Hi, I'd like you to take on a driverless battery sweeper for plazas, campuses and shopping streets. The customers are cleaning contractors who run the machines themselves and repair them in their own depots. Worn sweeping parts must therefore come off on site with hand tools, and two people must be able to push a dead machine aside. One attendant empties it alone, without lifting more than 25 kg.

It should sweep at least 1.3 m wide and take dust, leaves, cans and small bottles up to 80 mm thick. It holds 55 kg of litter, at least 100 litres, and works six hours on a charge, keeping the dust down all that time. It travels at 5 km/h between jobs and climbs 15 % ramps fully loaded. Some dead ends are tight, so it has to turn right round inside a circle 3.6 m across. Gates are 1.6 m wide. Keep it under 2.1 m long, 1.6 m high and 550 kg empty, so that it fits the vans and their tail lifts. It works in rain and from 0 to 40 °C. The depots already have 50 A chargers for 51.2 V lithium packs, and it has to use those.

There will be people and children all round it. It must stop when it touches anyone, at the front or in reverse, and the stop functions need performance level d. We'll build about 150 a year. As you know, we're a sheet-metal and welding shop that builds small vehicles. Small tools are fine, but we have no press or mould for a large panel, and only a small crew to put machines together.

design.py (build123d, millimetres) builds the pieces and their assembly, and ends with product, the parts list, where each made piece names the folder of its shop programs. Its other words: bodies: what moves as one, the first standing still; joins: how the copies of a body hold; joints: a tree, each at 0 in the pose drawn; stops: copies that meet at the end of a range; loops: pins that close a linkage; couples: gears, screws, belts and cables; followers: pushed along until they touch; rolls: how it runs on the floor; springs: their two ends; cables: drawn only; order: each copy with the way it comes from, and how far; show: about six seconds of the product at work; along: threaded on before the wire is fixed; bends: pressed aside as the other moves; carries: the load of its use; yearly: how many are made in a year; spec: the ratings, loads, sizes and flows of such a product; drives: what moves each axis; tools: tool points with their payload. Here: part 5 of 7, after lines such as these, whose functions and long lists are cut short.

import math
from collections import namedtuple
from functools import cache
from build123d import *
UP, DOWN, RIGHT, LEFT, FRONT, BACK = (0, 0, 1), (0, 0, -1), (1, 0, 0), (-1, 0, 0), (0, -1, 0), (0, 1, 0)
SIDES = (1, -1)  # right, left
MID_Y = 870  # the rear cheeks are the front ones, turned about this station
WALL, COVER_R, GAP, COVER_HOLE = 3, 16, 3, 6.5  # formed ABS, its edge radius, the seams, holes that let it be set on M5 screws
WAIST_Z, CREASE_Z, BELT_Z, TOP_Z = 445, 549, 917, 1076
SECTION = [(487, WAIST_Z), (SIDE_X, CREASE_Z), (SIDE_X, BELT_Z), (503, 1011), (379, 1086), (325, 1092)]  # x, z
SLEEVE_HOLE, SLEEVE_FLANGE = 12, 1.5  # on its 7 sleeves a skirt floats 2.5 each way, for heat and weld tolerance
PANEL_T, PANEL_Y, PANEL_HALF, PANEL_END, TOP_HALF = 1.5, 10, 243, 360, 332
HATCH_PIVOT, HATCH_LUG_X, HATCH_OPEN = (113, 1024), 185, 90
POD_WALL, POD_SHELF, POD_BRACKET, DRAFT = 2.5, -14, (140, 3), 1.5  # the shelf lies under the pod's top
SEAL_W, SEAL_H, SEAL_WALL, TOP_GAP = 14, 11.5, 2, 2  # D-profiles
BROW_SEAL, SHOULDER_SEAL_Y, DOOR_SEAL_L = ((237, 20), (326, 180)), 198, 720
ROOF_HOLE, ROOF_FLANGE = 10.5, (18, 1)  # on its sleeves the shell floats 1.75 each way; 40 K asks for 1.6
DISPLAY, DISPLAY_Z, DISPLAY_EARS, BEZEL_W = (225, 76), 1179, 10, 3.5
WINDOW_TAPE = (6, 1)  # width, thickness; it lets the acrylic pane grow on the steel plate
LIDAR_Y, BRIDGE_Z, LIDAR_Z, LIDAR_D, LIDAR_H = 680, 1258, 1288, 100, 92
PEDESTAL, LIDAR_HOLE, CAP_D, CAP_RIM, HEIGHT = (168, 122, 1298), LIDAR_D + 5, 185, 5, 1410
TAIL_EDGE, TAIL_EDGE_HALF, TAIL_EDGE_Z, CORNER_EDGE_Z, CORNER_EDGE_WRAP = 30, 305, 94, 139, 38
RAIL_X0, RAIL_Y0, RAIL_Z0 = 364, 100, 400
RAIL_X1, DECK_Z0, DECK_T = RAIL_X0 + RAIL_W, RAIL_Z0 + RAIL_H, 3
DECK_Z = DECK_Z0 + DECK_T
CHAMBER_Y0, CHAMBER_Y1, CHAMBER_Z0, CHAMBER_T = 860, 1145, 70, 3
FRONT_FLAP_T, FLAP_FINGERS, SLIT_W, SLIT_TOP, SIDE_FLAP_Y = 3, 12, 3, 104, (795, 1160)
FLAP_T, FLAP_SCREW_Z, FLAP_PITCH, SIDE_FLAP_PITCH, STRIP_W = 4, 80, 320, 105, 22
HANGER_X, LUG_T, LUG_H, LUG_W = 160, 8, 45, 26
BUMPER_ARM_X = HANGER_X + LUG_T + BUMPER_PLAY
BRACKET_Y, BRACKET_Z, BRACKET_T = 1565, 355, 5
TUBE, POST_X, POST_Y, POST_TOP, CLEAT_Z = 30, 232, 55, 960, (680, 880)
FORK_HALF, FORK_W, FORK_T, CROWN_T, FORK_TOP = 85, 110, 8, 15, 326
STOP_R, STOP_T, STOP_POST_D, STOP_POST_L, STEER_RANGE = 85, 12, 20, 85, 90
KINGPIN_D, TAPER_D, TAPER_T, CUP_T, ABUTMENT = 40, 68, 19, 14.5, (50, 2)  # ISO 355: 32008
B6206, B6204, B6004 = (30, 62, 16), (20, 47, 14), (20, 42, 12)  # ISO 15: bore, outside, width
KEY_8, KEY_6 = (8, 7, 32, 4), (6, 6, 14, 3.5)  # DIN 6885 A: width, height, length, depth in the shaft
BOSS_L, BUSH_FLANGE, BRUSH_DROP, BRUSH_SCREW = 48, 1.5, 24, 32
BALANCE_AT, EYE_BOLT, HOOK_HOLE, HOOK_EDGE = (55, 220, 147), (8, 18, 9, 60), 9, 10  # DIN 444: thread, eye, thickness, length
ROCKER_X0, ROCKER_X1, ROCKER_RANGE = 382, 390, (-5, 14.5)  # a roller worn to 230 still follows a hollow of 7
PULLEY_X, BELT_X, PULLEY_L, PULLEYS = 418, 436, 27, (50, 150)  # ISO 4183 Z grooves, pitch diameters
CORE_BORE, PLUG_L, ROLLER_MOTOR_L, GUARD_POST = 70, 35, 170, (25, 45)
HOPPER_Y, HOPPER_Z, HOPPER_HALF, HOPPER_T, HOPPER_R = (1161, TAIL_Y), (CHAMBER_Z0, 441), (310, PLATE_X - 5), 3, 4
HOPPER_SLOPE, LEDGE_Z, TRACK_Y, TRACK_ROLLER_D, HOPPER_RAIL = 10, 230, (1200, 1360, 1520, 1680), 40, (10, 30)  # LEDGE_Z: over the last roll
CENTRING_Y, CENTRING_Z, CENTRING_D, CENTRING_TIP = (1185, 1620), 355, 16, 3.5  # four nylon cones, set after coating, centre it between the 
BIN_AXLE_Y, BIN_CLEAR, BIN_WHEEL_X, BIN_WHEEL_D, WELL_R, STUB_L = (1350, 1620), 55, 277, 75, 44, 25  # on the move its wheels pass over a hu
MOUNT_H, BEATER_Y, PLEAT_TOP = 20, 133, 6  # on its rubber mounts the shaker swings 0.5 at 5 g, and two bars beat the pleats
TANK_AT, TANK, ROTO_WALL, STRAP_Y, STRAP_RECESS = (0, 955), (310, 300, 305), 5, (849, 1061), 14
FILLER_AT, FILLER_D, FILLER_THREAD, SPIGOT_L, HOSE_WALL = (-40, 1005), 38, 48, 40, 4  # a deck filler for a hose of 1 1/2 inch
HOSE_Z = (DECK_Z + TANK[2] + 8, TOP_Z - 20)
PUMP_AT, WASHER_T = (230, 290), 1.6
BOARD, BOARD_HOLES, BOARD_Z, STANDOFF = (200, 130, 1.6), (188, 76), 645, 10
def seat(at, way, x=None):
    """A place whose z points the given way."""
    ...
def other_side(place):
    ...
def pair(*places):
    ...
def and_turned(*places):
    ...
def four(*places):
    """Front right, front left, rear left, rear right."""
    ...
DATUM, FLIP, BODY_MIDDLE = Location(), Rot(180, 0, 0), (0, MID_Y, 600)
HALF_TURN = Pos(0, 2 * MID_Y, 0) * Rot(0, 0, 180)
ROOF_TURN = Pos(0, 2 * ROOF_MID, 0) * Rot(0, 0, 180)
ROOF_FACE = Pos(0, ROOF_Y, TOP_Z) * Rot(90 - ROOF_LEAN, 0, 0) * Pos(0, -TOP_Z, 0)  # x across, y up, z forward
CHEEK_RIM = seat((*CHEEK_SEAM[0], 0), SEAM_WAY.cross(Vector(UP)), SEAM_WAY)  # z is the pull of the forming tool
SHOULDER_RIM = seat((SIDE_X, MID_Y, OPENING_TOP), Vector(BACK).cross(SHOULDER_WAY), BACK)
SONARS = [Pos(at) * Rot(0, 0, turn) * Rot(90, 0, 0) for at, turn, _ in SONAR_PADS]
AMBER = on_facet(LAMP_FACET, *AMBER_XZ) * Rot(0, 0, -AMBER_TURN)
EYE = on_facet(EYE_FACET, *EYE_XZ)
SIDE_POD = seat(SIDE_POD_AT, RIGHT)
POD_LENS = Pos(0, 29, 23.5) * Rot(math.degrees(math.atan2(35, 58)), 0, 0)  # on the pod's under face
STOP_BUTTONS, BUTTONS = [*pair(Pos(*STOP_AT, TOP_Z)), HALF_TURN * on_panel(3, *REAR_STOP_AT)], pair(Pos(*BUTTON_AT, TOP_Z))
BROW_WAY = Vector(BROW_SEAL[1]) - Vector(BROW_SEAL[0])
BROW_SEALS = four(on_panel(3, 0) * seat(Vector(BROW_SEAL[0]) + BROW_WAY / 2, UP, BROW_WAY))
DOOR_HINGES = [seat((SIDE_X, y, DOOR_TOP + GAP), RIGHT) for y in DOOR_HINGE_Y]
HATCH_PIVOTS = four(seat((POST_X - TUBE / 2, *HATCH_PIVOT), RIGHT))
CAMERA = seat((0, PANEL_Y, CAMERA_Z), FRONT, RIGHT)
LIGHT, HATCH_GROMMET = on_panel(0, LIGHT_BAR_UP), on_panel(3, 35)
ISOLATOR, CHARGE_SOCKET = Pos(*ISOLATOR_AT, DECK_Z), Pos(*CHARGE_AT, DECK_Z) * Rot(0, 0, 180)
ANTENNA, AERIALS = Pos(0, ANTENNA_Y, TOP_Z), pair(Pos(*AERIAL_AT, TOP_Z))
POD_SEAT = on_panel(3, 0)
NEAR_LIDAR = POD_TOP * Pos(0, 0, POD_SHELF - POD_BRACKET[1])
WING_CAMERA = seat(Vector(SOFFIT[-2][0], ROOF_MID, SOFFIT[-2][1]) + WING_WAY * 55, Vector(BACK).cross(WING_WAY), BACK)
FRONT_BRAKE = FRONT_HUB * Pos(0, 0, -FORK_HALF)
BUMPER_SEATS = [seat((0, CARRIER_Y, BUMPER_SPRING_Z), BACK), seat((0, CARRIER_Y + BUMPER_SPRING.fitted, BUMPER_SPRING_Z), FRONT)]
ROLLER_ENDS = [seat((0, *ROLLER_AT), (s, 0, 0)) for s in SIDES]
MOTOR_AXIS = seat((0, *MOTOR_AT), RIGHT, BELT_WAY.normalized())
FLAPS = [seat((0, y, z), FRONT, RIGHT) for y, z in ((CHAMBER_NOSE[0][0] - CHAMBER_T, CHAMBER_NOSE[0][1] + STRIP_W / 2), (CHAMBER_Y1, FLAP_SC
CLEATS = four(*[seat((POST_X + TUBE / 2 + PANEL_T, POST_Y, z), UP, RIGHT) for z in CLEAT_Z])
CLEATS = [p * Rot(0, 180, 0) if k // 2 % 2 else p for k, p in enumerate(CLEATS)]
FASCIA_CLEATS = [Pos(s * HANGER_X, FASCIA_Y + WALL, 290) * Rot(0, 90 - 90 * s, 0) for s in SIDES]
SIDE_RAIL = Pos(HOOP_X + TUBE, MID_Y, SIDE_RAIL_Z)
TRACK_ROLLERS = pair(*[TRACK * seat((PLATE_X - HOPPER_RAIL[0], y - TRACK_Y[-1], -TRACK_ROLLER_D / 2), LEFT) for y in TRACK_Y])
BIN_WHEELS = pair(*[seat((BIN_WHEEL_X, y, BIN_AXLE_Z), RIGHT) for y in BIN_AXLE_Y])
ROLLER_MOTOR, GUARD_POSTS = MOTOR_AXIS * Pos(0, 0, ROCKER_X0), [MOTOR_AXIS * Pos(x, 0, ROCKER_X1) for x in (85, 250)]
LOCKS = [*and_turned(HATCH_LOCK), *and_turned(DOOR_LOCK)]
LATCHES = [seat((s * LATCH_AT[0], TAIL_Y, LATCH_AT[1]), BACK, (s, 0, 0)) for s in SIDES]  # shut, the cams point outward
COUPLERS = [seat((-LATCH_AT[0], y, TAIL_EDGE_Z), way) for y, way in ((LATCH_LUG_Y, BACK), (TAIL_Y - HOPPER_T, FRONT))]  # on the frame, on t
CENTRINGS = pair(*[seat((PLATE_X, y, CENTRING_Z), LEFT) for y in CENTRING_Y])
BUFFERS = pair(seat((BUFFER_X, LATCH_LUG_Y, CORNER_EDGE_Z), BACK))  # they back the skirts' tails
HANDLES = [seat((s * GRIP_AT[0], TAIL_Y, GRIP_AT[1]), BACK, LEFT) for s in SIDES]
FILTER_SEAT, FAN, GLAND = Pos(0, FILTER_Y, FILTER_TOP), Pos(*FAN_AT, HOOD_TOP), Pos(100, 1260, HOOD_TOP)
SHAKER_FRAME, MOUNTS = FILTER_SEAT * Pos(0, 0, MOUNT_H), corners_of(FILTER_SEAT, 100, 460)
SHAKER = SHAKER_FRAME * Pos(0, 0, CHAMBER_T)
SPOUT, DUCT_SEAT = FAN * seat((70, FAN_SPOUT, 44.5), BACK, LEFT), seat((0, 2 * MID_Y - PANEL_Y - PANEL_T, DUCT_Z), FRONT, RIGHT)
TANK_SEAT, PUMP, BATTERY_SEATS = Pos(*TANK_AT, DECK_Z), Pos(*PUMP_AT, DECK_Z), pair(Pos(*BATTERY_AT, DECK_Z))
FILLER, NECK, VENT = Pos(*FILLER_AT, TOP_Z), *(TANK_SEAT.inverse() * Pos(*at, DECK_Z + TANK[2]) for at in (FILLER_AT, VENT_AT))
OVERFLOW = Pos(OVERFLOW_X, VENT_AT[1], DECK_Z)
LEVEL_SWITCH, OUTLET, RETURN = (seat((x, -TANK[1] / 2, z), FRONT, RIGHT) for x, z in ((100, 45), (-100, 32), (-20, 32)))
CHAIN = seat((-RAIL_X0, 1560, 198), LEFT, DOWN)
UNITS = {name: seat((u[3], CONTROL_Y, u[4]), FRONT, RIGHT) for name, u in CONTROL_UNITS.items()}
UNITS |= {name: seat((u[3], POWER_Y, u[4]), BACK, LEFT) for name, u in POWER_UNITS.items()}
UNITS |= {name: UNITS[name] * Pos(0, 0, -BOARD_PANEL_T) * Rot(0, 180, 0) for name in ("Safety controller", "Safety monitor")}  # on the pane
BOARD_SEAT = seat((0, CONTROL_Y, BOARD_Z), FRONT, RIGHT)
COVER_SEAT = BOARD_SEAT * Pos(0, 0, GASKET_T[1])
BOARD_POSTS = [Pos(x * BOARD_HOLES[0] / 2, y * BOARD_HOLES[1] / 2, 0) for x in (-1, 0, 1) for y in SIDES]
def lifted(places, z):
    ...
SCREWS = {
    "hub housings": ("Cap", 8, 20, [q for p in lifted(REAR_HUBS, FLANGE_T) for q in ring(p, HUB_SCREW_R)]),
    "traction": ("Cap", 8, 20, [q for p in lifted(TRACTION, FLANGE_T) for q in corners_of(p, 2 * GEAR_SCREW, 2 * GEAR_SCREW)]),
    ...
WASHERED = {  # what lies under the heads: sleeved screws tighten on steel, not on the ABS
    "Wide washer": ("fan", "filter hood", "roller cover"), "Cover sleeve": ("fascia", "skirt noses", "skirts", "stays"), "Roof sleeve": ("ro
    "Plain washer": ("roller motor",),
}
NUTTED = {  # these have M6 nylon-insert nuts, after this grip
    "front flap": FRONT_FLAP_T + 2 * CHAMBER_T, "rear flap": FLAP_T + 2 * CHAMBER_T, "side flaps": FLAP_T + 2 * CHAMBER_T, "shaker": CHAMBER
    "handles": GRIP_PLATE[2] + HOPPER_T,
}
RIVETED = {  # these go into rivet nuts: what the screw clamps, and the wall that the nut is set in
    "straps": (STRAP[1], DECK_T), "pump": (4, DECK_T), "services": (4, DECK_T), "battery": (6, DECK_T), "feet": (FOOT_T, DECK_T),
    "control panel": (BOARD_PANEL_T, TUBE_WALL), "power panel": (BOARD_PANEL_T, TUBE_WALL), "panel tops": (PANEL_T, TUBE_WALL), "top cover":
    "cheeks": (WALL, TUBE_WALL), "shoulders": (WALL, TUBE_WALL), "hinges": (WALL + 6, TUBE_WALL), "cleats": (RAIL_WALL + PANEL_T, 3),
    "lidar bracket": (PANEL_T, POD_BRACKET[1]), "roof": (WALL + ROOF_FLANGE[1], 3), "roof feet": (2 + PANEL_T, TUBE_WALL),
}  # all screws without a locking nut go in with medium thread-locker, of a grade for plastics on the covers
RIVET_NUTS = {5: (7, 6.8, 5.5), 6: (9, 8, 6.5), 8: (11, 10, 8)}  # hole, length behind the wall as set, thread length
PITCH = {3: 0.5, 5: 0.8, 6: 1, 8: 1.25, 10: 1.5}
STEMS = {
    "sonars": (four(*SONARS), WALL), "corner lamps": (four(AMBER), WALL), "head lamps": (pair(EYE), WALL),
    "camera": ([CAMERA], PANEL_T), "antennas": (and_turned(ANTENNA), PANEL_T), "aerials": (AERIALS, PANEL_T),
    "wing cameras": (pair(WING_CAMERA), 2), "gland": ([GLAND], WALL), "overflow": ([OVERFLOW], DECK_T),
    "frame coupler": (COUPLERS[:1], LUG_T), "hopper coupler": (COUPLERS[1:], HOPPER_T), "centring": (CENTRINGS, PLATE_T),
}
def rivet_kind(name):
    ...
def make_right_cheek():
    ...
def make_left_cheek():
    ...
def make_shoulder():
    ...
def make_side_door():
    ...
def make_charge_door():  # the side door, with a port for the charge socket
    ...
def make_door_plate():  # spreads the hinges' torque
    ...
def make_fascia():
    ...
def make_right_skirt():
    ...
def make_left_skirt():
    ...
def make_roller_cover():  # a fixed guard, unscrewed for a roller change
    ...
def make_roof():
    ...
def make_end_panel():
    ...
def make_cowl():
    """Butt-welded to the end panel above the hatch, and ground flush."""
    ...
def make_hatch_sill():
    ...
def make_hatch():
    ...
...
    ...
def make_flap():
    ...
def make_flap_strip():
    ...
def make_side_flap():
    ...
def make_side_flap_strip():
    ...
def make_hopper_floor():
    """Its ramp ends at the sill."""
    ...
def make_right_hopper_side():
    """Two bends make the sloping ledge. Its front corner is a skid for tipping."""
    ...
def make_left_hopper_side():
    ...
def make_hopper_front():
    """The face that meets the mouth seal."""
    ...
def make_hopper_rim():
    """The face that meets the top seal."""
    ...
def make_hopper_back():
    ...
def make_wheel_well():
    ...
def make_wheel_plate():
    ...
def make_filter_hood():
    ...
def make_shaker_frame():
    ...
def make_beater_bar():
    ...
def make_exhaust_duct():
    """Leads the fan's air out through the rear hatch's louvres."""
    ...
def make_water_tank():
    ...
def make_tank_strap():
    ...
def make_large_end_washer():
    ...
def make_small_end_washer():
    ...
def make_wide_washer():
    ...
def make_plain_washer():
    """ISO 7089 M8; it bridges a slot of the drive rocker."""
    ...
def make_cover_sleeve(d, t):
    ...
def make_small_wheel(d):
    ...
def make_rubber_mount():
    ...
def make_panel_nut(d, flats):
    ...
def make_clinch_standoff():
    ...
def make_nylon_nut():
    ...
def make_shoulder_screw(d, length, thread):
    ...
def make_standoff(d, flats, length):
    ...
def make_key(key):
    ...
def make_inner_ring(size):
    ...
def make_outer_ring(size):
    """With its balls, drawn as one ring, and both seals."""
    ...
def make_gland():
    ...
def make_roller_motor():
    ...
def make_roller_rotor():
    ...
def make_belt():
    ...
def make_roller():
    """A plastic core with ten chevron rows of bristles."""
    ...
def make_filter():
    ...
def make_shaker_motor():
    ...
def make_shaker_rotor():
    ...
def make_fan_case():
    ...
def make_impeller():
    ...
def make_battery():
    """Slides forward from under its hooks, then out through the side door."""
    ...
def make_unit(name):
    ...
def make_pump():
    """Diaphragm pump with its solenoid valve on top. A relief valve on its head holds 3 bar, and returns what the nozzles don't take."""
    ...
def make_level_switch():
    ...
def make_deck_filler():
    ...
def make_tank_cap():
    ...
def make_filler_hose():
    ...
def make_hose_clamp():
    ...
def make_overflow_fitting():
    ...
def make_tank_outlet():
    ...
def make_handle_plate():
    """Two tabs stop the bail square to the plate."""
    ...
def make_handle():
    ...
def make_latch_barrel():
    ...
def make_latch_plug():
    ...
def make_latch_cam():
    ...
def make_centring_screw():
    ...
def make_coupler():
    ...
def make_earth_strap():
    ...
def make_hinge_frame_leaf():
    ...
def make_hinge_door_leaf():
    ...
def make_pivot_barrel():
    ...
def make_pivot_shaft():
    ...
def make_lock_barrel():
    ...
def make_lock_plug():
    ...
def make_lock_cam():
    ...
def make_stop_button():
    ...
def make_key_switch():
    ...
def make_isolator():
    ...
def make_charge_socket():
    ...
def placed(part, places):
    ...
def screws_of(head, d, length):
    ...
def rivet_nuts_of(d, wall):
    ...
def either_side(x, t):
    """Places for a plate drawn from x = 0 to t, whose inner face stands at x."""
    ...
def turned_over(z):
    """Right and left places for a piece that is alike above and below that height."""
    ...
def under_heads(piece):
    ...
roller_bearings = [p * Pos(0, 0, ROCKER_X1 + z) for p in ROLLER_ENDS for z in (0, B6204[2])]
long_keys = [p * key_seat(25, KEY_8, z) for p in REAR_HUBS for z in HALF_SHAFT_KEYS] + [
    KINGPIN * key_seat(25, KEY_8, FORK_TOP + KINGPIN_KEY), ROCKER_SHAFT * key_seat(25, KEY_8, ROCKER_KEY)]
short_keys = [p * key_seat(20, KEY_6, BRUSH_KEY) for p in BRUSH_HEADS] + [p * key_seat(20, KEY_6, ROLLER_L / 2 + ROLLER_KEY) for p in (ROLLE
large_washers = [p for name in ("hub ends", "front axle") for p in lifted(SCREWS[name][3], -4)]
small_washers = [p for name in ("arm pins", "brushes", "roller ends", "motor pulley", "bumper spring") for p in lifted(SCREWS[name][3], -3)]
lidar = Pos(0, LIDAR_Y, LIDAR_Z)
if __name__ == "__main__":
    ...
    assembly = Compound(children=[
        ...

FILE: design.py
        *placed(make_inner_ring(B6204), roller_bearings),  # Roller bearing inner
        *placed(make_outer_ring(B6204), roller_bearings),  # Roller bearing outer
        ROLLER_ENDS[0] * make_roller(),  # Roller brush-1
        ROLLER_MOTOR * make_roller_motor(),  # Roller motor-1
        ROLLER_MOTOR * make_roller_rotor(),  # Roller rotor-1

        MOTOR_AXIS * Pos(0, 0, PULLEY_X) * make_motor_pulley(),  # Motor pulley-1
        ROLLER_ENDS[0] * Pos(0, 0, PULLEY_X) * make_roller_pulley(),  # Roller pulley-1
        ROLLER_ENDS[1] * Pos(0, 0, PULLEY_X) * make_idler_spacer(),  # Idler spacer-1
        MOTOR_AXIS * Pos(0, 0, BELT_X) * make_belt(),  # Belt-1
        *placed(make_standoff(5, 10, GUARD_POST[0]), GUARD_POSTS),  # Short guard post
        *placed(make_standoff(5, 10, GUARD_POST[1]), lifted(GUARD_POSTS, GUARD_POST[0] + WALL)),  # Long guard post
        MOTOR_AXIS * make_guard_back(),  # Guard back-1
        MOTOR_AXIS * make_belt_guard(),  # Belt guard-1
        *placed(make_chamber_door(), either_side(RAIL_X0, CHAMBER_T)),  # Chamber door
        FLAPS[0] * make_front_flap(),  # Front flap-1
        FLAPS[1] * make_flap(),  # Flap-1
        *placed(make_flap_strip(), lifted(FLAPS[:1], FRONT_FLAP_T) + lifted(FLAPS[1:], FLAP_T)),  # Flap strip
        *placed(make_side_flap(), either_side(RAIL_X0 + CHAMBER_T, FLAP_T)),  # Side flap
        *placed(make_side_flap_strip(), either_side(RAIL_X0 + CHAMBER_T + FLAP_T, CHAMBER_T)),  # Side flap strip
        CHAIN * make_earth_strap(),  # Earth strap-1

        DATUM * make_hopper_floor(),  # Hopper floor-1
        DATUM * make_right_hopper_side(),  # Right hopper side-1
        DATUM * make_left_hopper_side(),  # Left hopper side-1
        DATUM * make_hopper_front(),  # Hopper front-1
        DATUM * make_hopper_back(),  # Hopper back-1
        DATUM * make_hopper_rim(),  # Hopper rim-1
        *placed(make_wheel_well(), BIN_WHEELS),  # Wheel well
        *placed(make_wheel_plate(), BIN_WHEELS),  # Wheel plate
        *placed(make_handle_plate(), HANDLES),  # Handle plate
        *placed(make_handle(), HANDLES),  # Handle
        *placed(make_small_wheel(BIN_WHEEL_D), BIN_WHEELS),  # Hopper wheel
        *placed(make_small_wheel(TRACK_ROLLER_D), TRACK_ROLLERS),  # Track roller
        *placed(make_shoulder_screw(10, STUB_L, 8), BIN_WHEELS + TRACK_ROLLERS),  # Stub axle
        seat((0, CHAMBER_Y1 + CHAMBER_T, 0), BACK, LEFT) * make_mouth_seal(),  # Mouth seal-1
        turned_over(DECK_Z0)[1] * make_top_seal(),  # Top seal-1
        *placed(make_latch_barrel(), LATCHES),  # Latch barrel
        *placed(make_latch_plug(), LATCHES),  # Latch plug
        *placed(make_latch_cam(), LATCHES),  # Latch cam
        *placed(make_coupler(), COUPLERS),  # Hopper coupler
        *placed(make_centring_screw(), CENTRINGS),  # Centring screw
        Pos(0, 0, TAIL_EDGE_Z) * make_hopper_edge(),  # Hopper edge-1
        FILTER_SEAT * make_filter(),  # Filter-1
        FILTER_SEAT * make_filter_hood(),  # Filter hood-1
        *placed(make_rubber_mount(), MOUNTS + BUFFERS),  # Rubber mount
        SHAKER_FRAME * make_shaker_frame(),  # Shaker frame-1
        *placed(make_beater_bar(), [SHAKER_FRAME * Pos(0, s * BEATER_Y, 0) for s in SIDES]),  # Beater bar
        SHAKER * make_shaker_motor(),  # Shaker motor-1
        SHAKER * make_shaker_rotor(),  # Shaker rotor-1
        GLAND * make_gland(),  # Gland-1
        FAN * make_fan_case(),  # Fan case-1
        FAN * make_impeller(),  # Impeller-1
        SPOUT * make_spout_seal(),  # Spout seal-1
        DUCT_SEAT * make_exhaust_duct(),  # Exhaust duct-1
        TANK_SEAT * make_water_tank(),  # Water tank-1
        FILLER * make_deck_filler(),  # Deck filler-1
        FILLER * make_tank_cap(),  # Tank cap-1
        FILLER * Pos(0, 0, -PANEL_T) * make_panel_nut(FILLER_THREAD, 55),  # Filler nut-1
        Pos(*FILLER_AT, HOSE_Z[0]) * make_filler_hose(),  # Filler hose-1
        *placed(make_hose_clamp(), [Pos(*FILLER_AT, z + s * SPIGOT_L / 2) for z, s in zip(HOSE_Z, SIDES)]),  # Hose clamp
        OVERFLOW * make_overflow_fitting(),  # Overflow fitting-1
        *placed(make_tank_outlet(), [TANK_SEAT * p for p in (OUTLET, RETURN, VENT)]),  # Tank outlet
        TANK_SEAT * LEVEL_SWITCH * make_level_switch(),  # Level switch-1
        *placed(make_tank_strap(), [Pos(TANK_AT[0], y, DECK_Z) for y in STRAP_Y]),  # Tank strap
        PUMP * make_pump(),  # Pump-1

        *placed(make_battery(), BATTERY_SEATS),  # Battery
        DATUM * make_control_panel(),  # Control panel-1
        DATUM * make_power_panel(),  # Power panel-1
        UNITS["Computer"] * make_unit("Computer"),  # Computer-1
        UNITS["Ethernet switch"] * make_unit("Ethernet switch"),  # Ethernet switch-1
        UNITS["Router"] * make_unit("Router"),  # Router-1
        UNITS["Inertial unit"] * make_unit("Inertial unit"),  # Inertial unit-1
        UNITS["Sonar unit"] * make_unit("Sonar unit"),  # Sonar unit-1
        UNITS["Speaker"] * make_unit("Speaker"),  # Speaker-1
        UNITS["Traction drive"] * make_unit("Traction drive"),  # Traction drive-1
        UNITS["Steering drive"] * make_unit("Steering drive"),  # Steering drive-1
        UNITS["Sweeping drive"] * make_unit("Sweeping drive"),  # Sweeping drive-1
        UNITS["Contactor"] * make_unit("Contactor"),  # Contactor-1
        UNITS["Safety controller"] * make_unit("Safety controller"),  # Safety controller-1
        UNITS["Safety monitor"] * make_unit("Safety monitor"),  # Safety monitor-1
        UNITS["Fuse"] * make_unit("Fuse"),  # Fuse-1
        UNITS["Converter 24 V"] * make_unit("Converter 24 V"),  # Converter 24 V-1
        UNITS["Converter 12 V"] * make_unit("Converter 12 V"),  # Converter 12 V-1
        BOARD_SEAT * Pos(0, 0, STANDOFF) * make_controller_board(),  # Controller board-1
        *placed(make_standoff(3, 5.5, STANDOFF), [BOARD_SEAT * p for p in BOARD_POSTS]),  # Standoff
        BOARD_SEAT * make_board_gasket(),  # Board gasket-1
        COVER_SEAT * make_board_cover(),  # Board cover-1
        *placed(make_entry_strip(), [COVER_SEAT * p for p in entry_slots()]),  # Entry strip
        *placed(make_stop_button(), STOP_BUTTONS),  # Stop button
        *placed(make_key_switch(), BUTTONS),  # Key switch
        CHARGE_SOCKET * make_charge_socket(),  # Charge socket-1
        ISOLATOR * make_isolator(),  # Isolator-1

        *placed(make_end_panel(), and_turned(DATUM)),  # End panel
        *placed(make_cowl(), and_turned(DATUM)),  # Cowl
        *placed(make_hatch_sill(), and_turned(DATUM)),  # Hatch sill
        HALF_TURN * make_rear_hatch(),  # Rear hatch-1
        DATUM * make_top_cover(),  # Top cover-1
        DATUM * make_hatch(),  # Hatch-1
        DATUM * make_lidar_shade(),  # Lidar shade-1
        *placed(make_hatch_seal(), and_turned(DATUM)),  # Hatch seal
        *placed(make_seam_seal(), and_turned(Pos(0, PANEL_END + TOP_GAP / 2, TOP_Z))),  # Seam seal
        *placed(make_strip_seal(BROW_WAY.length, 10), BROW_SEALS),  # Brow seal
        *placed(make_strip_seal(2 * (MID_Y - SHOULDER_SEAL_Y), 15), and_turned(seat((SECTION[-1][0], MID_Y, TOP_Z), UP, BACK))),  # Shoulder seal
        *placed(make_strip_seal(DOOR_SEAL_L, 14), and_turned(SIDE_RAIL * seat((-1, 0, -TUBE / 2), DOWN, BACK))),  # Door seal
        *placed(make_right_cheek_tape(), and_turned(DATUM)),  # Right cheek tape
        *placed(make_left_cheek_tape(), and_turned(DATUM)),  # Left cheek tape
        *placed(make_hatch_lug(), and_turned(*either_side(HATCH_LUG_X, BRACKET_T))),  # Hatch lug
        *placed(make_pivot_barrel(), HATCH_PIVOTS),  # Pivot barrel
        *placed(make_pivot_shaft(), HATCH_PIVOTS),  # Pivot shaft
        POD_SEAT * make_lidar_bracket(),  # Lidar bracket-1
        POD_SEAT * make_sensor_hood(),  # Sensor hood-1
        NEAR_LIDAR * make_near_lidar(),  # Near lidar-1
        CAMERA * make_camera(),  # Camera-1
        *placed(make_light_bar(), and_turned(LIGHT)),  # Light bar
        *placed(make_antenna(), STEMS["antennas"][0]),  # Antenna
        *placed(make_aerial(), AERIALS),  # Aerial
        *placed(make_right_cheek(), and_turned(CHEEK_RIM)),  # Right cheek
        *placed(make_left_cheek(), and_turned(other_side(CHEEK_RIM))),  # Left cheek
        *placed(make_cheek_cleat(), CLEATS),  # Cheek cleat
        *placed(make_corner_lamp(), four(AMBER)),  # Corner lamp
        *placed(make_sonar(), four(*SONARS)),  # Sonar
        *placed(make_sonar_membrane(), four(*SONARS)),  # Sonar membrane
        *placed(make_camera_pod(), four(SIDE_POD)),  # Camera pod
        *placed(make_pod_camera(), [*four(SIDE_POD * POD_LENS), HALF_TURN * CAMERA]),  # Pod camera
        *placed(make_shoulder(), and_turned(SHOULDER_RIM)),  # Shoulder
        DATUM * make_charge_door(),  # Charge door-1
        HALF_TURN * make_side_door(),  # Side door-1
        *placed(make_door_plate(), and_turned(DATUM)),  # Door plate
        *placed(make_hinge_frame_leaf(), and_turned(*DOOR_HINGES)),  # Hinge frame leaf
        *placed(make_hinge_door_leaf(), and_turned(*DOOR_HINGES)),  # Hinge door leaf
        *placed(make_lock_barrel(), LOCKS),  # Lock barrel
        *placed(make_lock_plug(), LOCKS),  # Lock plug
        *placed(make_lock_cam(), LOCKS),  # Lock cam
        DATUM * make_fascia(),  # Fascia-1
        *placed(make_fascia_cleat(), FASCIA_CLEATS),  # Fascia cleat
        EYE * make_right_head_lamp(),  # Right head lamp-1
        other_side(EYE) * make_left_head_lamp(),  # Left head lamp-1
        DATUM * make_right_skirt(),  # Right skirt-1
        DATUM * make_left_skirt(),  # Left skirt-1
        *placed(make_corner_edge(), turned_over(CORNER_EDGE_Z)),  # Corner edge
        DATUM * make_roller_cover(),  # Roller cover-1
        *placed(make_bumper_arm(), either_side(BUMPER_ARM_X, LUG_T)),  # Bumper arm
        DATUM * make_bumper_carrier(),  # Bumper carrier-1
        BUMPER_SEATS[0] * make_bumper_spring(),  # Bumper spring-1
        DATUM * make_bumper_web(),  # Bumper web-1
        DATUM * make_upper_tier(),  # Upper tier-1
        DATUM * make_lower_tier(),  # Lower tier-1
        DATUM * make_upper_edge(),  # Upper edge-1
        DATUM * make_lower_edge(),  # Lower edge-1
        DATUM * make_roof(),  # Roof-1
        ROOF_FACE * make_roof_front_plate(),  # Roof front plate-1
        ROOF_TURN * ROOF_FACE * make_roof_rear_plate(),  # Roof rear plate-1
        *placed(make_soffit(), [DATUM, ROOF_TURN]),  # Soffit
        DATUM * make_lidar_bridge(),  # Lidar bridge-1
        ROOF_FACE * make_window_tape(),  # Window tape-1
        ROOF_FACE * Pos(0, 0, WINDOW_TAPE[1]) * make_display_window(),  # Display window-1
        ROOF_FACE * make_display(),  # Display-1
        *placed(make_clinch_standoff(), lifted(SCREWS["display"][3], -DISPLAY_EARS - 3)),  # Clinch standoff
        ROOF_FACE * make_display_matrix(),  # Display matrix-1
        *placed(make_wing_camera(), pair(WING_CAMERA)),  # Wing camera
        Pos(0, LIDAR_Y, BRIDGE_Z) * make_lidar_mount(),  # Lidar mount-1
        lidar * make_roof_lidar(),  # Roof lidar-1
        lidar * make_roof_lidar_head(),  # Roof lidar head-1
        lidar * Pos(0, 0, LIDAR_H) * make_lidar_cap(),  # Lidar cap-1
        Pos(0, LIDAR_Y, PEDESTAL[2]) * make_lidar_collar(),  # Lidar collar-1

        *placed(make_key(KEY_8), long_keys),  # Long key
        *placed(make_key(KEY_6), short_keys),  # Short key
        *placed(make_large_end_washer(), large_washers),  # Large end washer
        *placed(make_small_end_washer(), small_washers),  # Small end washer
        *placed(make_wide_washer(), under_heads("Wide washer")),  # Wide washer
        *placed(make_plain_washer(), lifted(under_heads("Plain washer"), -WASHER_T)),  # Plain washer
        *placed(make_cover_sleeve(20, SLEEVE_FLANGE), under_heads("Cover sleeve")),  # Cover sleeve
        *placed(make_cover_sleeve(*ROOF_FLANGE), under_heads("Roof sleeve")),  # Roof sleeve
        *placed(make_panel_nut(16, 19), [p for places, t in STEMS.values() for p in lifted(places, -t)]),  # Stem nut
        *placed(make_panel_nut(19, 22), lifted(LOCKS[:2], -PANEL_T) + lifted(LOCKS[2:], -WALL)),  # Lock nut
        *placed(make_panel_nut(22, 26), lifted(STOP_BUTTONS + BUTTONS, -PANEL_T) + lifted(LATCHES, -HOPPER_T)),  # Button nut
        *placed(make_nylon_nut(), [p * FLIP for name, grip in NUTTED.items() for p in lifted(SCREWS[name][3], -grip)]),  # Nylon nut
        *rivet_nuts_of(5, 2),  # Rivet nut M5 grip 2
        *rivet_nuts_of(5, 3),  # Rivet nut M5 grip 3
        *rivet_nuts_of(6, DECK_T),  # Rivet nut M6 grip 3
        *rivet_nuts_of(8, DECK_T),  # Rivet nut M8 grip 3
        *screws_of("Button", 3, 6),  # Button screw M3x6
        *screws_of("Button", 5, 10),  # Button screw M5x10
        *screws_of("Button", 5, 12),  # Button screw M5x12
        *screws_of("Button", 5, 16),  # Button screw M5x16
        *screws_of("Button", 5, 20),  # Button screw M5x20
        *screws_of("Button", 6, 10),  # Button screw M6x10
        *screws_of("Button", 6, 12),  # Button screw M6x12
        *screws_of("Button", 6, 16),  # Button screw M6x16
        *screws_of("Button", 6, 20),  # Button screw M6x20
        *screws_of("Button", 10, 16),  # Button screw M10x16
        *screws_of("Cap", 5, 16),  # Cap screw M5x16
        *screws_of("Cap", 6, 12),  # Cap screw M6x12
        *screws_of("Cap", 6, 16),  # Cap screw M6x16
        *screws_of("Cap", 6, 20),  # Cap screw M6x20
        *screws_of("Cap", 6, 40),  # Cap screw M6x40
        *screws_of("Cap", 8, 12),  # Cap screw M8x12
        *screws_of("Cap", 8, 16),  # Cap screw M8x16
        *screws_of("Cap", 8, 20),  # Cap screw M8x20
        *screws_of("Cap", 8, 25),  # Cap screw M8x25
        *screws_of("Cap", 8, 30),  # Cap screw M8x30
        *screws_of("Cap", 10, 16),  # Cap screw M10x16
        *screws_of("Cap", 10, 20),  # Cap screw M10x20
        *screws_of("Tapping", 4.2, 13),  # Tapping screw 4.2x13
    ])


# ======== Parts list ========

def copies(piece, *numbers):
    return [f"{piece}-{k}" for k in numbers]


def nth(k, *pieces):
    return [f"{piece}-{k}" for piece in pieces]


def screw_name(head, d, length):
    return f"{head} screw {'' if head == 'Tapping' else 'M'}{d}x{length}"


def share(names, part, parts):
    size = len(names) // parts
    return names[(part - 1) * size:part * size] if part else names


def screws(name, part=0, parts=2):
    """The copies of a set of screws, or of one of its equal parts."""
    sets = list(SCREWS)
    first = sum(len(SCREWS[s][3]) for s in sets[:sets.index(name)] if SCREWS[s][:3] == SCREWS[name][:3])
    return share(copies(screw_name(*SCREWS[name][:3]), *range(first + 1, first + 1 + len(SCREWS[name][3]))), part, parts)


def stem_nuts(name):
    sets = list(STEMS)
    first = sum(len(STEMS[s][0]) for s in sets[:sets.index(name)])
    return copies("Stem nut", *range(first + 1, first + 1 + len(STEMS[name][0])))


def counted(piece, name, sets):
    """The copies of a piece that go with one of those sets of screws."""
    first = sum(len(SCREWS[s][3]) for s in sets[:sets.index(name)])
    return copies(piece, *range(first + 1, first + 1 + len(SCREWS[name][3])))


def washers(name):
    return next(counted(piece, name, sets) for piece, sets in WASHERED.items() if name in sets)


def nuts(name, part=0):
    return share(counted("Nylon nut", name, list(NUTTED)), part, 2)


def rivet_nuts(name, part=0, parts=2):
    sets = list(RIVETED)
    first = sum(len(SCREWS[s][3]) for s in sets[:sets.index(name)] if rivet_kind(s) == rivet_kind(name))
    return share(copies("Rivet nut M{} grip {}".format(*rivet_kind(name)), *range(first + 1, first + 1 + len(SCREWS[name][3]))), part, parts)


def made(material, finish, *names):
    return {name: {"folder": name.lower().replace(" ", "_"), "material": material, "finish": finish} for name in names}


def bought(name, material, finish, grams, *threads):
    return {"bought": name, "material": material, "finish": finish, "grams": grams, **({"threads": list(threads)} if threads else {})}


def thread(male, d, pitch, z0, z1, on=DATUM):
    return {"male": male, "d": d, "pitch": pitch, "from": list((on * Pos(0, 0, z0)).position), "to": list((on * Pos(0, 0, z1)).position)}


def tapped_for(name, at, grip, count=None):
    """The tapped holes of a bought unit at "at", which begin grip under the screws' heads."""
    _, d, length, places = SCREWS[name]
    return [thread(False, d, PITCH[d], -grip, -length - 3, at.inverse() * p) for p in places[:count]]


STEEL, BLACK, WHITE, CHARCOAL, ZINC = "mild steel S235", "black paint", "#eef0f6 paint", "#2e333c paint", "zinc steel"
STEM = thread(True, 16, 1.5, 0, -14)
TRACTION_UNIT = "brushless geared motor 48 V 600 W 3000 rpm, 5400 at most, bevel gearbox 50:1, hollow output 25, 2.5 N m spring brake with hand release and release contact, encoder"
STEERING_UNIT = "brushless geared motor 48 V 400 W 3000 rpm, bevel gearbox 80:1, hollow output 25, absolute output encoder"
BRUSH_UNIT = "sealed planetary geared motor 48 V 90 W, 30:1, 94 rpm, shaft 20"
ROLLER_UNIT = "brushless motor 48 V 450 W 1530 rpm, shaft 20"
LIFT_UNIT = "electric linear actuator 24 V 3 A, 1000 N, 15 mm/s, stroke 100, self-locking, potentiometer, end switches, slotted rod eye with sliding bush"
REACH_UNIT = "electric linear actuator 24 V 1 A, 500 N, 10 mm/s, stroke 25, foot mounted, self-locking, potentiometer, end switches"
BRAKE_UNIT = "spring-applied brake 75 N m, 48 V, 165 x 77.3, with flange, dust band, hand release and release contact, disc for a square hub"
LATCH_UNIT = "key-operated compression latch M22, quarter turn, then draws 6 and locks, cam 40, grip adjustable from 25 to 40, 450 N"
HANDLE_UNIT, FILLER_UNIT = "folding case handle 140 x 90, stop at 90 degrees, 60 kg", "water deck filler for a hose of 38, thread M48 x 1.5, with key-locked cap and its seals"
FAN_UNIT, SHAKER_UNIT = "centrifugal fan with brushless motor 48 V 170 W 2500 rpm, impeller 200", "vibration motor 48 V 50 W 3000 rpm"
WHEEL_UNIT, LIDAR_UNIT = "solid rubber wheel 300 x 90 on a steel rim, 4 holes on 85, 350 kg", "16-line lidar 12 V 9 W, Ethernet"
HINGE_UNIT, PIVOT_UNIT = "torque hinge 60 x 72, 5 N m, stop at 100 degrees", "torque hinge, knurled body 16 x 35, 6 N m, stop at 90 degrees"
LOCK_UNIT, SONAR_UNIT, DISPLAY_UNIT = "cam lock 19 x 30, round barrel, cam 45, offset 4, quarter turn", "ultrasonic sensor 24 V 0.5 W, M16", "red LED matrix display 12 V 10 W"

PIECES = {
    **made(STEEL, BLACK, "Deck", "Rail", "Cross member", "Side plate", "Axle plate", "Steering plate", "Steering stop", "Chamber hood", "Chamber back",
           "Hopper rail", "Hopper guide", "Latch lug", "Actuator lug", "Guide plate", "Guide sleeve", "Pivot boss", "Bumper hanger", "Bumper carrier", "Skirt bracket",
           "Right seam bracket", "Left seam bracket", "Post", "Hatch striker", "Hinge arm", "Filter wall", "Filter ring", "Hoop", "Hoop foot", "Stringer",
           "Side rail", "Door striker", "Fork crown", "Fork leg", "Stop post", "Arm boss", "Spring post", "Drive rocker", "Idler rocker",
           "Chamber door", "Shaker frame", "Lidar bracket", "Bumper web", "Upper tier", "Lower tier", "Bumper arm", "Bumper cheek", "Spring bar", "Battery hook",
           "Rear stay", "Right front stay", "Left front stay", "Rocker hub", "Beater bar"),
    **made("structural steel S355", BLACK, "Lift beam", "Beam rib", "Spring ear", "Brush arm", "Left brush arm"),
    **made("structural steel S355", ZINC, "Rocker shaft", "Lift crank"),
    **made(STEEL, ZINC, "Hub housing", "Steering housing", "Rear spacer", "Front spacer", "Fork spacer", "Idler spacer", "Flap strip", "Side flap strip",
           "Tank strap", "Cheek cleat", "Fascia cleat", "Large end washer", "Small end washer"),
    **made("steel C45", ZINC, "Half shaft", "Rear hub", "Front hub", "Roller hub", "Motor pulley", "Roller pulley"),
    **made("alloy steel 42CrMo4", ZINC, "Front axle"),
    **made("structural steel S355", "steel", "Kingpin"),
    **made("stainless steel 304", "stainless steel", "Arm pin", "Arm spring", "Balance spring", "Bumper spring"),
    **made("stainless steel 420", "stainless steel", "Guide rod"),
    **made("aluminium 6061-T6", "aluminium", "Roller housing", "Brush hub", "Lidar mount"),
    **made("aluminium 5052-H32", "aluminium", "Control panel", "Power panel", "Door plate", "Guard back"),
    **made("steel DC01", CHARCOAL, "End panel", "Cowl", "Hatch", "Rear hatch", "Hatch sill"),
    **made("aluminium 5052-H32", CHARCOAL, "Top cover", "Hopper floor", "Right hopper side", "Left hopper side", "Hopper front", "Hopper back", "Hopper rim",
           "Wheel well", "Wheel plate"),
    **made("aluminium 5052-H32", WHITE, "Roller cover"),
    **made(STEEL, CHARCOAL, "Hatch lug"),
    **made(STEEL, WHITE, "Roof front plate", "Roof rear plate", "Soffit", "Lidar bridge"),
    **made("ABS", WHITE, "Right cheek", "Left cheek", "Shoulder", "Fascia", "Right skirt", "Left skirt", "Roof"),
    **made("ABS", "#1f5fb4 paint", "Side door", "Charge door"),
    **made("ABS", "black plastic", "Filter hood", "Belt guard", "Board cover", "Exhaust duct"),
    **made("ABS", "#1c1f24 plastic", "Lidar shade"),
    **made("acrylic", "#15121c plastic", "Display window"),
    **made("ASA", "#eef0f6 plastic", "Lidar cap", "Camera pod"),
    **made("ASA", "#1c1f24 plastic", "Sensor hood"),
    **made("HDPE", "white plastic", "Water tank"),
    **made("rubber EPDM", "black rubber", "Front flap", "Flap", "Side flap"),
    **made("foam", "black rubber", "Board gasket"),
    **made("FR4", "green plastic", "Controller board"),

    "Traction gearbox": bought(TRACTION_UNIT, "aluminium and steel", "aluminium", 4800),
    "Traction output": bought(TRACTION_UNIT, "steel", "steel", 1400),
    "Traction motor": bought(TRACTION_UNIT, "steel and copper", BLACK, 2900),
    "Traction brake": bought(TRACTION_UNIT, "steel", ZINC, 900),
    "Traction encoder": bought(TRACTION_UNIT, "aluminium", "black plastic", 150),
    "Steering gearbox": bought(STEERING_UNIT, "aluminium and steel", "aluminium", 4800),

    "Steering output": bought(STEERING_UNIT, "steel", "steel", 1400),
    "Steering motor": bought(STEERING_UNIT, "steel and copper", BLACK, 1300),
    "Steering encoder": bought(STEERING_UNIT, "aluminium", "black plastic", 200),
    "Front brake": bought(BRAKE_UNIT, "steel and copper", ZINC, 6600, *tapped_for("front brake", FRONT_BRAKE, FORK_T)),
    "Brake disc": bought(BRAKE_UNIT, "aluminium", "aluminium", 300),
    "Tyre": bought(WHEEL_UNIT, "hard rubber", "black rubber", 4100),
    "Rim": bought(WHEEL_UNIT, "steel", "grey paint", 2600),
    "Hub bearing inner": bought("ball bearing 6206-2RS C4, 30 x 62 x 16", "bearing steel", "steel", 60),
    "Hub bearing outer": bought("ball bearing 6206-2RS C4, 30 x 62 x 16", "bearing steel", "steel", 140),
    "Front bearing inner": bought("ball bearing 6004-2RS C3, 20 x 42 x 12", "bearing steel", "steel", 21),
    "Front bearing outer": bought("ball bearing 6004-2RS C3, 20 x 42 x 12", "bearing steel", "steel", 48),
    "Roller bearing inner": bought("ball bearing 6204-2RS C4, 20 x 47 x 14", "bearing steel", "steel", 31),
    "Roller bearing outer": bought("ball bearing 6204-2RS C4, 20 x 47 x 14", "bearing steel", "steel", 75),
    "Taper cup": bought("taper roller bearing 32008, 40 x 68 x 19", "bearing steel", "steel", 90),
    "Taper cone": bought("taper roller bearing 32008, 40 x 68 x 19", "bearing steel", "steel", 185),
    "Kingpin nut": bought("self-locking shaft nut GUK M40 x 1.5", "steel", ZINC, 85, thread(False, KINGPIN_D, 1.5, 0, 12)),
    "Kingpin seal": bought("rotary shaft seal 65 x 80 x 8, type A, nbr", "rubber NBR", "black rubber", 22),
    "Shaft seal": bought("rotary shaft seal 40 x 62 x 7, type A, nbr", "rubber NBR", "black rubber", 18),
    "Bush": bought("flanged plain bush 20 x 23 x 16.5, flange 30, plastic", "bearing plastic", "grey plastic", 3),
    "Rocker bush": bought("flanged plain bush 25 x 28 x 21.5, flange 35, plastic", "bearing plastic", "grey plastic", 5),
    "Proximity switch": bought("inductive proximity switch M12 x 1, 24 V, range 4 mm", "brass", "chrome", 25, thread(True, 12, 1, -0.5, -STOP_T)),
    "Lift actuator": bought(LIFT_UNIT, "aluminium and steel", "aluminium", 780),
    "Lift rod": bought(LIFT_UNIT, "stainless steel", "stainless steel", 170),
    "Float bush": bought(LIFT_UNIT, "bronze", "brass", 9),
    "Reach actuator": bought(REACH_UNIT, "aluminium and steel", "aluminium", 380),
    "Reach rod": bought(REACH_UNIT, "stainless steel", "stainless steel", 90),
    "Actuator pin": bought("shoulder screw 10 x 20, M8, ISO 7379, 12.9, zinc flake", "steel", ZINC, 26, thread(True, 8, 1.25, 0, -13)),
    "Stub axle": bought("shoulder screw 10 x 25, M8, ISO 7379, 12.9, zinc flake", "steel", ZINC, 29, thread(True, 8, 1.25, 0, -13)),
    "Hopper wheel": bought("nylon wheel 75 x 25, plain bore 10, 80 kg", "PA6", "black plastic", 90),
    "Track roller": bought("nylon roller 40 x 25, plain bore 10, 50 kg", "PA6", "white plastic", 30),
    "Latch barrel": bought(LATCH_UNIT, "zinc", "chrome", 50, thread(True, 22, 1, 0, -22)),
    "Latch plug": bought(LATCH_UNIT, "steel", "chrome", 35),
    "Latch cam": bought(LATCH_UNIT, "steel", ZINC, 28),
    "Hopper coupler": bought("coded inductive safety coupler 24 V, PL d, range 8, for a contact edge, M16", "plastic", "yellow plastic", 30, STEM),
    "Centring screw": bought("nylon set screw M16 x 1.5, 16 long, with a blunt cone point", "PA6", "white plastic", 3, thread(True, CENTRING_D, 1.5, 0, -12)),
    "Eye bolt": bought("eye bolt DIN 444 LB M8 x 60, threaded to the eye", "stainless steel", "stainless steel", 32, thread(True, 8, 1.25, EYE_BOLT[1], EYE_BOLT[1] / 2 + EYE_BOLT[3])),
    "Star knob": bought("star knob 50 with a stud M8 x 20", "PA6 and steel", "black plastic", 45, thread(True, 8, 1.25, 0, -20)),
    "Dowel": bought("dowel pin 10 m6 x 26, ISO 8734, hardened", "steel", "steel", 16),
    "Set screw": {"bought": "ISO4026 M8x8"},
    "Rubber mount": bought("rubber buffer mount 20 x 20 M6, stud and tapped hole, 40 Shore A", "steel and rubber NR", "black rubber", 18,
                           thread(True, 6, 1, 0, -10), thread(False, 6, 1, MOUNT_H, MOUNT_H - 9)),
    "Cover sleeve": bought("flanged spacer sleeve 5.3 x 7 x 3, flange 20 x 1.5", "stainless steel", "stainless steel", 3.8),
    "Roof sleeve": bought("flanged spacer sleeve 5.3 x 7 x 3, flange 18 x 1, coated white", "stainless steel", WHITE, 2.2),
    "Pin nut": {"bought": "ISO4035 M8"},
    "Eye bolt nut": {"bought": "ISO4035 M8", "finish": "stainless steel"},
    "Nylon nut": {"bought": "ISO7040 M6", "finish": "stainless steel"},
    "Clinch standoff": {"bought": "STANDOFF M5x10"},
    **{f"Rivet nut M{d} grip {wall}": bought(f"blind rivet nut M{d}, sunk head, for a wall of {wall}, steel", "steel", ZINC, grams,
                                             thread(False, d, PITCH[d], RIVET_NUTS[d][2], 0, Pos(0, 0, -wall - RIVET_NUTS[d][1]))) | {"set": True}
       for d, wall, grams in ((5, 2, 1.6), (5, 3, 1.6), (6, DECK_T, 3.4), (8, DECK_T, 5.5))},
    "Wide washer": bought("wide washer 6.4 x 18 x 1.6", "stainless steel", "stainless steel", 2.8),
    "Plain washer": {"bought": "ISO7089 M8", "finish": "stainless steel"},
    "Brush motor": bought(BRUSH_UNIT, "aluminium and steel", BLACK, 2700),
    "Brush shaft": bought(BRUSH_UNIT, "steel", "steel", 420, thread(False, 8, 1.25, 0.5 - BRUSH_DROP, 16.5 - BRUSH_DROP)),
    "Side brush": bought("side brush 580, polypropylene bristles on a plastic disc", "PP", "#16181d plastic", 3200),
    "Roller brush": bought("main roller brush 700 x 250, ten chevron rows, core with drive lugs", "PP", "#c9c65a plastic", 5200),
    "Roller motor": bought(ROLLER_UNIT, "aluminium and steel", BLACK, 5000, *tapped_for("roller motor", ROLLER_MOTOR, LUG_T + WASHER_T)),
    "Roller rotor": bought(ROLLER_UNIT, "steel", "steel", 2200, thread(False, 8, 1.25, 0, -16, Pos(0, 0, PULLEY_X + PULLEY_L - 1 - ROCKER_X0))),
    "Belt": bought("cogged V-belt ZX, 10 x 6, inside length 1000", "rubber", "black rubber", 60),
    "Earth strap": bought("antistatic strap, conductive rubber, 250 x 24", "rubber", "black rubber", 20),
    "Grommet": bought("rubber grommet, hole 46, plate 3", "rubber EPDM", "black rubber", 6),
    "Hatch grommet": bought("rubber grommet, hole 20, plate 1.5", "rubber EPDM", "black rubber", 2),
    "Roof grommet": bought("closed membrane grommet, hole 70, plate 1.5, pierced for its leads", "rubber EPDM", "black rubber", 14),
    "Lidar collar": bought("rubber sealing grommet, hole 105, plate 3, for a tube of 100", "rubber EPDM", "black rubber", 9),
    "Entry strip": bought("slit membrane cable entry strip 196 x 15, eleven leads", "rubber EPDM", "black rubber", 16),
    **{name: bought(f"self-adhesive D seal, soft EPDM sponge, {size}", "foam rubber EPDM", "black rubber", grams) for name, size, grams in (
        ("Mouth seal", "hollow 20 x 19 free, 1040 long", 65), ("Top seal", "hollow 20 x 27 free, 1670 long", 130), ("Spout seal", "hollow 14 x 11.5, ring 114 x 93", 15),
        ("Brow seal", "14 x 10, 183 long", 7), ("Shoulder seal", "14 x 15, 1344 long", 60), ("Door seal", "14 x 14, 720 long", 32))},
    "Seam seal": bought("T gap seal 18 x 3.5, EPDM, 636 long", "rubber EPDM", "black rubber", 24),
    "Hatch seal": bought("self-adhesive edge seal 10 x 3, EPDM, 1400 long", "rubber EPDM", "black rubber", 30),
    **{f"{hand} cheek tape": bought(f"self-adhesive sealing tape 24 x 2, EPDM, cut for the {hand.lower()} seam", "rubber EPDM", "black rubber", 35) for hand in ("Right", "Left")},
    "Window tape": bought("double-sided foam glazing tape 6 x 1, 1080 long", "foam", "black rubber", 5),
    "Bridge grommet": bought("rubber grommet, hole 20, plate 3", "rubber EPDM", "black rubber", 2),
    "Gland": bought("cable gland M16 for a 5 mm lead", "PA6", "grey plastic", 8, thread(True, 16, 1.5, 0, -8)),
    "Handle plate": bought(HANDLE_UNIT, "steel", BLACK, 260),
    "Handle": bought(HANDLE_UNIT, "steel", BLACK, 150),
    "Filter": bought("pleated polyester panel filter 5 m2, with sealing rim and brass inserts", "polyester in a plastic frame", "#7fa6d9 plastic", 4200,
                     *[thread(False, 6, 1, 0, -12, FILTER_SEAT.inverse() * p) for p in MOUNTS]),
    "Shaker motor": bought(SHAKER_UNIT, "aluminium and steel", "aluminium", 1100),
    "Shaker rotor": bought(SHAKER_UNIT, "steel", "steel", 220),
    "Fan case": bought(FAN_UNIT, "aluminium", "grey paint", 3600, *tapped_for("fan", FAN, WALL + WASHER_T)),
    "Impeller": bought(FAN_UNIT, "aluminium and steel", "aluminium", 1000),
    "Deck filler": bought(FILLER_UNIT, "PA6-GF30", "black plastic", 60, thread(True, FILLER_THREAD, 1.5, 0, -14)),
    "Tank cap": bought(FILLER_UNIT, "PA6-GF30", "blue plastic", 60),
    "Filler nut": bought("hex lock nut M48x1.5, 55 across flats", "PA6-GF30", "black plastic", 4, thread(False, FILLER_THREAD, 1.5, 0, -3)),
    "Filler hose": bought("water hose 38 x 46, EPDM, 280 long", "rubber EPDM", "black rubber", 180),
    "Hose clamp": bought("worm-drive hose clip 32 to 50, band 12, DIN 3017", "stainless steel", "stainless steel", 25),
    "Overflow fitting": bought("through-hull drain fitting M16x1.5 for a hose of 10", "brass", "brass", 35, STEM),
    "Tank outlet": bought("barbed push-in tank outlet 20 with hose barb 10", "rubber EPDM", "black plastic", 10),
    "Level switch": bought("side-mounted float switch 24 V, in a push-in grommet 20", "rubber EPDM", "black plastic", 20),
    "Pump": bought("diaphragm water pump 24 V 25 W, 1.5 L/min, with strainer, solenoid valve and a relief valve set to 3 bar", "plastic and steel", "black plastic", 980),
    "Nozzle": bought("flat spray nozzle M12 x 1, bore 0.3, 0.07 L/min at 3 bar, with check valve and hose barb", "stainless steel", "stainless steel", 35, thread(True, 12, 1, 0, -14)),
    "Battery": bought("lithium iron phosphate battery 25.6 V 127 Ah 3.25 kWh, for two in series, with BMS protection and thermistors", "steel case", "#3c4a5c paint", 32500),
    "Computer": bought("driving computer 12 V 60 W, fanless, with camera and CAN ports", "aluminium", "dark grey paint", 3400),
    "Ethernet switch": bought("Ethernet switch 12 V 4 W", "steel", "blue paint", 350),
    "Router": bought("4G/5G router 12 V 8 W", "aluminium", "dark grey paint", 400),
    "Inertial unit": bought("inertial and satellite navigation unit 12 V 4 W", "aluminium", "red paint", 300),
    "Sonar unit": bought("eight-channel ultrasonic safety controller 24 V 2 W, PL d, two-channel field output, CAN", "ABS", "black plastic", 220),
    "Speaker": bought("speaker with amplifier 12 V 10 W", "ABS", "black plastic", 450),
    "Traction drive": bought("two-channel brushless motor drive 48 V, 2 x 45 A peak, CAN, safe torque off, encoder outputs", "aluminium", "aluminium", 1500),
    "Steering drive": bought("servo drive 48 V, 15 A peak, CAN, safe torque off", "aluminium", "aluminium", 500),
    "Sweeping drive": bought("five-channel motor drive 48 V, 30 A and 4 x 10 A peak, CAN, current sensing, safe torque off", "aluminium", "aluminium", 1200),
    "Contactor": bought("two main contactors 48 V 200 A in series, with mirror contacts, in a box with precharge and fused busbars", "plastic and copper", "black plastic", 1500),
    "Safety controller": bought("safety controller 48 V 6 W, PL d, two-channel inputs, reset, contactor monitoring, force-guided outputs for three brakes and 10 A, CAN",
                                "aluminium", "yellow paint", 1100),
    "Safety monitor": bought("safety expansion module 48 V 3 W, PL d, eight two-channel inputs, safely limited speed for two encoders", "aluminium", "yellow paint", 650),
    "Fuse": bought("fuses 125 A and 63 A, 80 V, in a twin holder with one feed", "plastic and copper", "black plastic", 200),
    "Converter 24 V": bought("dc converter 48 V to 24 V, 360 W, fused", "aluminium", "aluminium", 900),
    "Converter 12 V": bought("dc converter 48 V to 12 V, 240 W, fused", "aluminium", "aluminium", 800),
    "Standoff": bought("hexagon standoff M3 x 10, male and female", "brass", "brass", 2, thread(True, 3, 0.5, 0, -6), thread(False, 3, 0.5, STANDOFF, 3)),
    **{f"{size} guard post": bought(f"hexagon standoff M5 x {l}, male and female", "steel", ZINC, grams, thread(True, 5, 0.8, 0, -8), thread(False, 5, 0.8, l, l - 9))
       for size, l, grams in zip(("Short", "Long"), GUARD_POST, (17, 30))},
    "Stop button": bought("sealed one-piece emergency stop switch M22, mushroom 40, two NC contacts", "plastic", "red plastic", 55, thread(True, 22, 1, 0, -14)),
    "Key switch": bought("sealed key switch M22, spring return, two NO contacts", "plastic", "black plastic", 55, thread(True, 22, 1, 0, -14)),
    "Isolator": bought("battery isolator switch 60 V 275 A, surface mounted", "plastic and copper", "red plastic", 290),
    "Charge socket": bought("touch-proof charge socket 60 V 80 A for 25 mm2, with pilot contact and sealing cap, surface mounted", "plastic and copper", "black plastic", 220),
    "Pivot barrel": bought(PIVOT_UNIT, "steel", ZINC, 20),
    "Pivot shaft": bought(PIVOT_UNIT, "steel", ZINC, 12),
    "Hinge frame leaf": bought(HINGE_UNIT, "zinc", BLACK, 85),
    "Hinge door leaf": bought(HINGE_UNIT, "zinc", BLACK, 95, *tapped_for("doors", DOOR_HINGES[0], WALL, 2)),
    "Lock barrel": bought(LOCK_UNIT, "zinc", "chrome", 40, thread(True, 19, 1, 0, -30)),
    "Lock plug": bought(LOCK_UNIT, "zinc", "chrome", 22),
    "Lock cam": bought(LOCK_UNIT, "steel", ZINC, 16),
    "Near lidar": bought("near-field lidar 12 V 8 W, Ethernet", "aluminium", "#0a0c12 plastic", 650, *tapped_for("near lidar", NEAR_LIDAR, POD_BRACKET[1])),
    "Roof lidar": bought(LIDAR_UNIT, "aluminium", "#0a0c12 plastic", 750, *tapped_for("lidar", Pos(0, LIDAR_Y, LIDAR_Z), LIDAR_Z - BRIDGE_Z + 3)),
    "Roof lidar head": bought(LIDAR_UNIT, "aluminium", "aluminium", 200, *tapped_for("lidar cap", Pos(0, LIDAR_Y, LIDAR_Z), 2)),
    "Camera": bought("camera 12 V 2 W in a square hood, M16", "aluminium", "#0e1016 plastic", 80, STEM),
    "Wing camera": bought("fisheye camera 12 V 1 W, M16", "aluminium", "white plastic", 30, thread(True, 16, 1.5, 0, -10)),
    "Pod camera": bought("fisheye camera module 12 V 1 W, 18 mm", "plastic", "black plastic", 10),
    "Antenna": bought("satellite positioning antenna 150, M16", "ASA", "white plastic", 400, STEM),
    "Aerial": bought("4G/5G aerial, M16", "ASA", "black plastic", 50, STEM),
    "Light bar": bought("LED light bar 24 V 18 W", "aluminium", "#c8ced4 plastic", 450, *tapped_for("light bars", LIGHT, PANEL_T, 2)),
    "Corner lamp": bought("amber LED lamp 24 V 3 W, M16", "PC", "#f25a12 plastic", 90, STEM),
    "Right head lamp": bought("clear LED lamp 24 V 5 W, right hand, M16", "PC", "#b4b4c2 plastic", 50, STEM),
    "Left head lamp": bought("clear LED lamp 24 V 5 W, left hand, M16", "PC", "#b4b4c2 plastic", 50, STEM),
    "Sonar": bought(SONAR_UNIT, "plastic", "black plastic", 12, STEM),
    "Sonar membrane": bought(SONAR_UNIT, "aluminium", "#d8dce6 paint", 1),
    "Display": bought(DISPLAY_UNIT, "plastic", "#221c28 plastic", 420),
    "Display matrix": bought(DISPLAY_UNIT, "plastic", "#b00c22 plastic", 25),
    "Upper edge": bought("rubber safety contact edge 17, two NC channels", "rubber EPDM", "#23262c rubber", 280),
    "Lower edge": bought("rubber safety contact edge 23, two NC channels", "rubber EPDM", "#23262c rubber", 420),
    **{name: bought(f"self-adhesive rubber safety contact edge 30 x 30, overtravel 18, two NC channels, {length} long", "rubber EPDM", "#23262c rubber", grams)
       for name, length, grams in (("Hopper edge", 610, 260), ("Corner edge", 180, 80))},
    "Long key": bought("parallel key DIN6885 A 8 x 7 x 32, steel C45", "steel", "steel", 13),
    "Short key": bought("parallel key DIN6885 A 6 x 6 x 14, steel C45", "steel", "steel", 4),
    "Stem nut": bought("hex lock nut M16x1.5, 19 across flats", "brass", "chrome", 3, thread(False, 16, 1.5, 0, -3)),
    "Lock nut": bought("toothed hex lock nut M19x1, 22 across flats", "brass", "chrome", 3, thread(False, 19, 1, 0, -3)),
    "Button nut": bought("hex lock nut M22x1, 26 across flats", "brass", "chrome", 5, thread(False, 22, 1, 0, -3)),
    **{screw_name(head, d, length): {"bought": {"Cap": "ISO4762 M", "Button": "ISO7380 M", "Tapping": "TAPPING "}[head] + f"{d}x{length}", "finish": "stainless steel"}
       for head, d, length, _ in SCREWS.values()},
}


# ======== Bodies, joins and joints ========

HANDS = {1: "right", 2: "left"}
HATCHES, DOORS, HOPPER_SIDES = ["Hatch-1", "Rear hatch-1"], ["Charge door-1", "Side door-1"], ["Right hopper side-1", "Left hopper side-1"]
CHEEKS = ["Right cheek-1", "Left cheek-1", "Right cheek-2", "Left cheek-2"]
TAPES, BRUSH_ARMS = [cheek.replace("-", " tape-") for cheek in CHEEKS], {1: "Brush arm-1", 2: "Left brush arm-1"}
SMALL_WHEELS = [*[(f"Hopper wheel-{k}", f"hopper wheel {k}", "hopper", p) for k, p in enumerate(BIN_WHEELS, 1)],
                *[(f"Track roller-{k}", f"track roller {k}", "frame", p) for k, p in enumerate(TRACK_ROLLERS, 1)]]
BODIES = {
    "frame": [],
    "fork": [*nth(1, "Fork crown", "Kingpin", "Stop post", "Kingpin nut", "Steering output", "Front axle", "Front spacer"), "Long key-5", "Large end washer-3",
             *copies("Taper cone", 1, 2), *copies("Fork leg", 1, 2), *copies("Fork spacer", 1, 2), *copies("Front bearing inner", 1, 2), *screws("front axle"),
             "Front brake-1", *screws("front brake")],
    "front wheel": ["Tyre-3", "Rim-3", "Front hub-1", "Brake disc-1", *copies("Front bearing outer", 1, 2), *screws("wheels", 3, 3)],
    "brush beam": ["Lift beam-1", "Beam rib-1", "Float bush-1", "Actuator lug-3", "Actuator pin-3", "Pin nut-3", *copies("Bush", 1, 2, 3, 4), *copies("Spring post", 3, 4), *screws("reach"),
                   *screws("guide rods"), *[c for k in HANDS for c in nth(k, "Guide rod", "Arm boss", "Spring ear", "Reach actuator", "Arm spring")]],
    "brush actuator rod": ["Lift rod-1"],
    "rocker": [*nth(1, "Drive rocker", "Idler rocker", "Rocker shaft", "Rocker hub", "Set screw", "Lift crank", "Star knob", "Roller motor", "Belt", "Belt guard", "Guard back"),
               *copies("Roller housing", 1, 2), *copies("Short guard post", 1, 2), *copies("Long guard post", 1, 2), *screws("belt guard"), "Actuator pin-4", "Long key-6",
               *copies("Roller bearing outer", 1, 2, 3, 4), *copies("Dowel", 1, 2), *screws("roller housings"), *screws("roller motor"), *washers("roller motor")],
    "roller": [*nth(1, "Roller brush", "Roller pulley", "Idler spacer"), "Short key-3", *copies("Roller hub", 1, 2), *copies("Roller bearing inner", 1, 2, 3, 4),
               *copies("Small end washer", 5, 6), *screws("roller ends")],
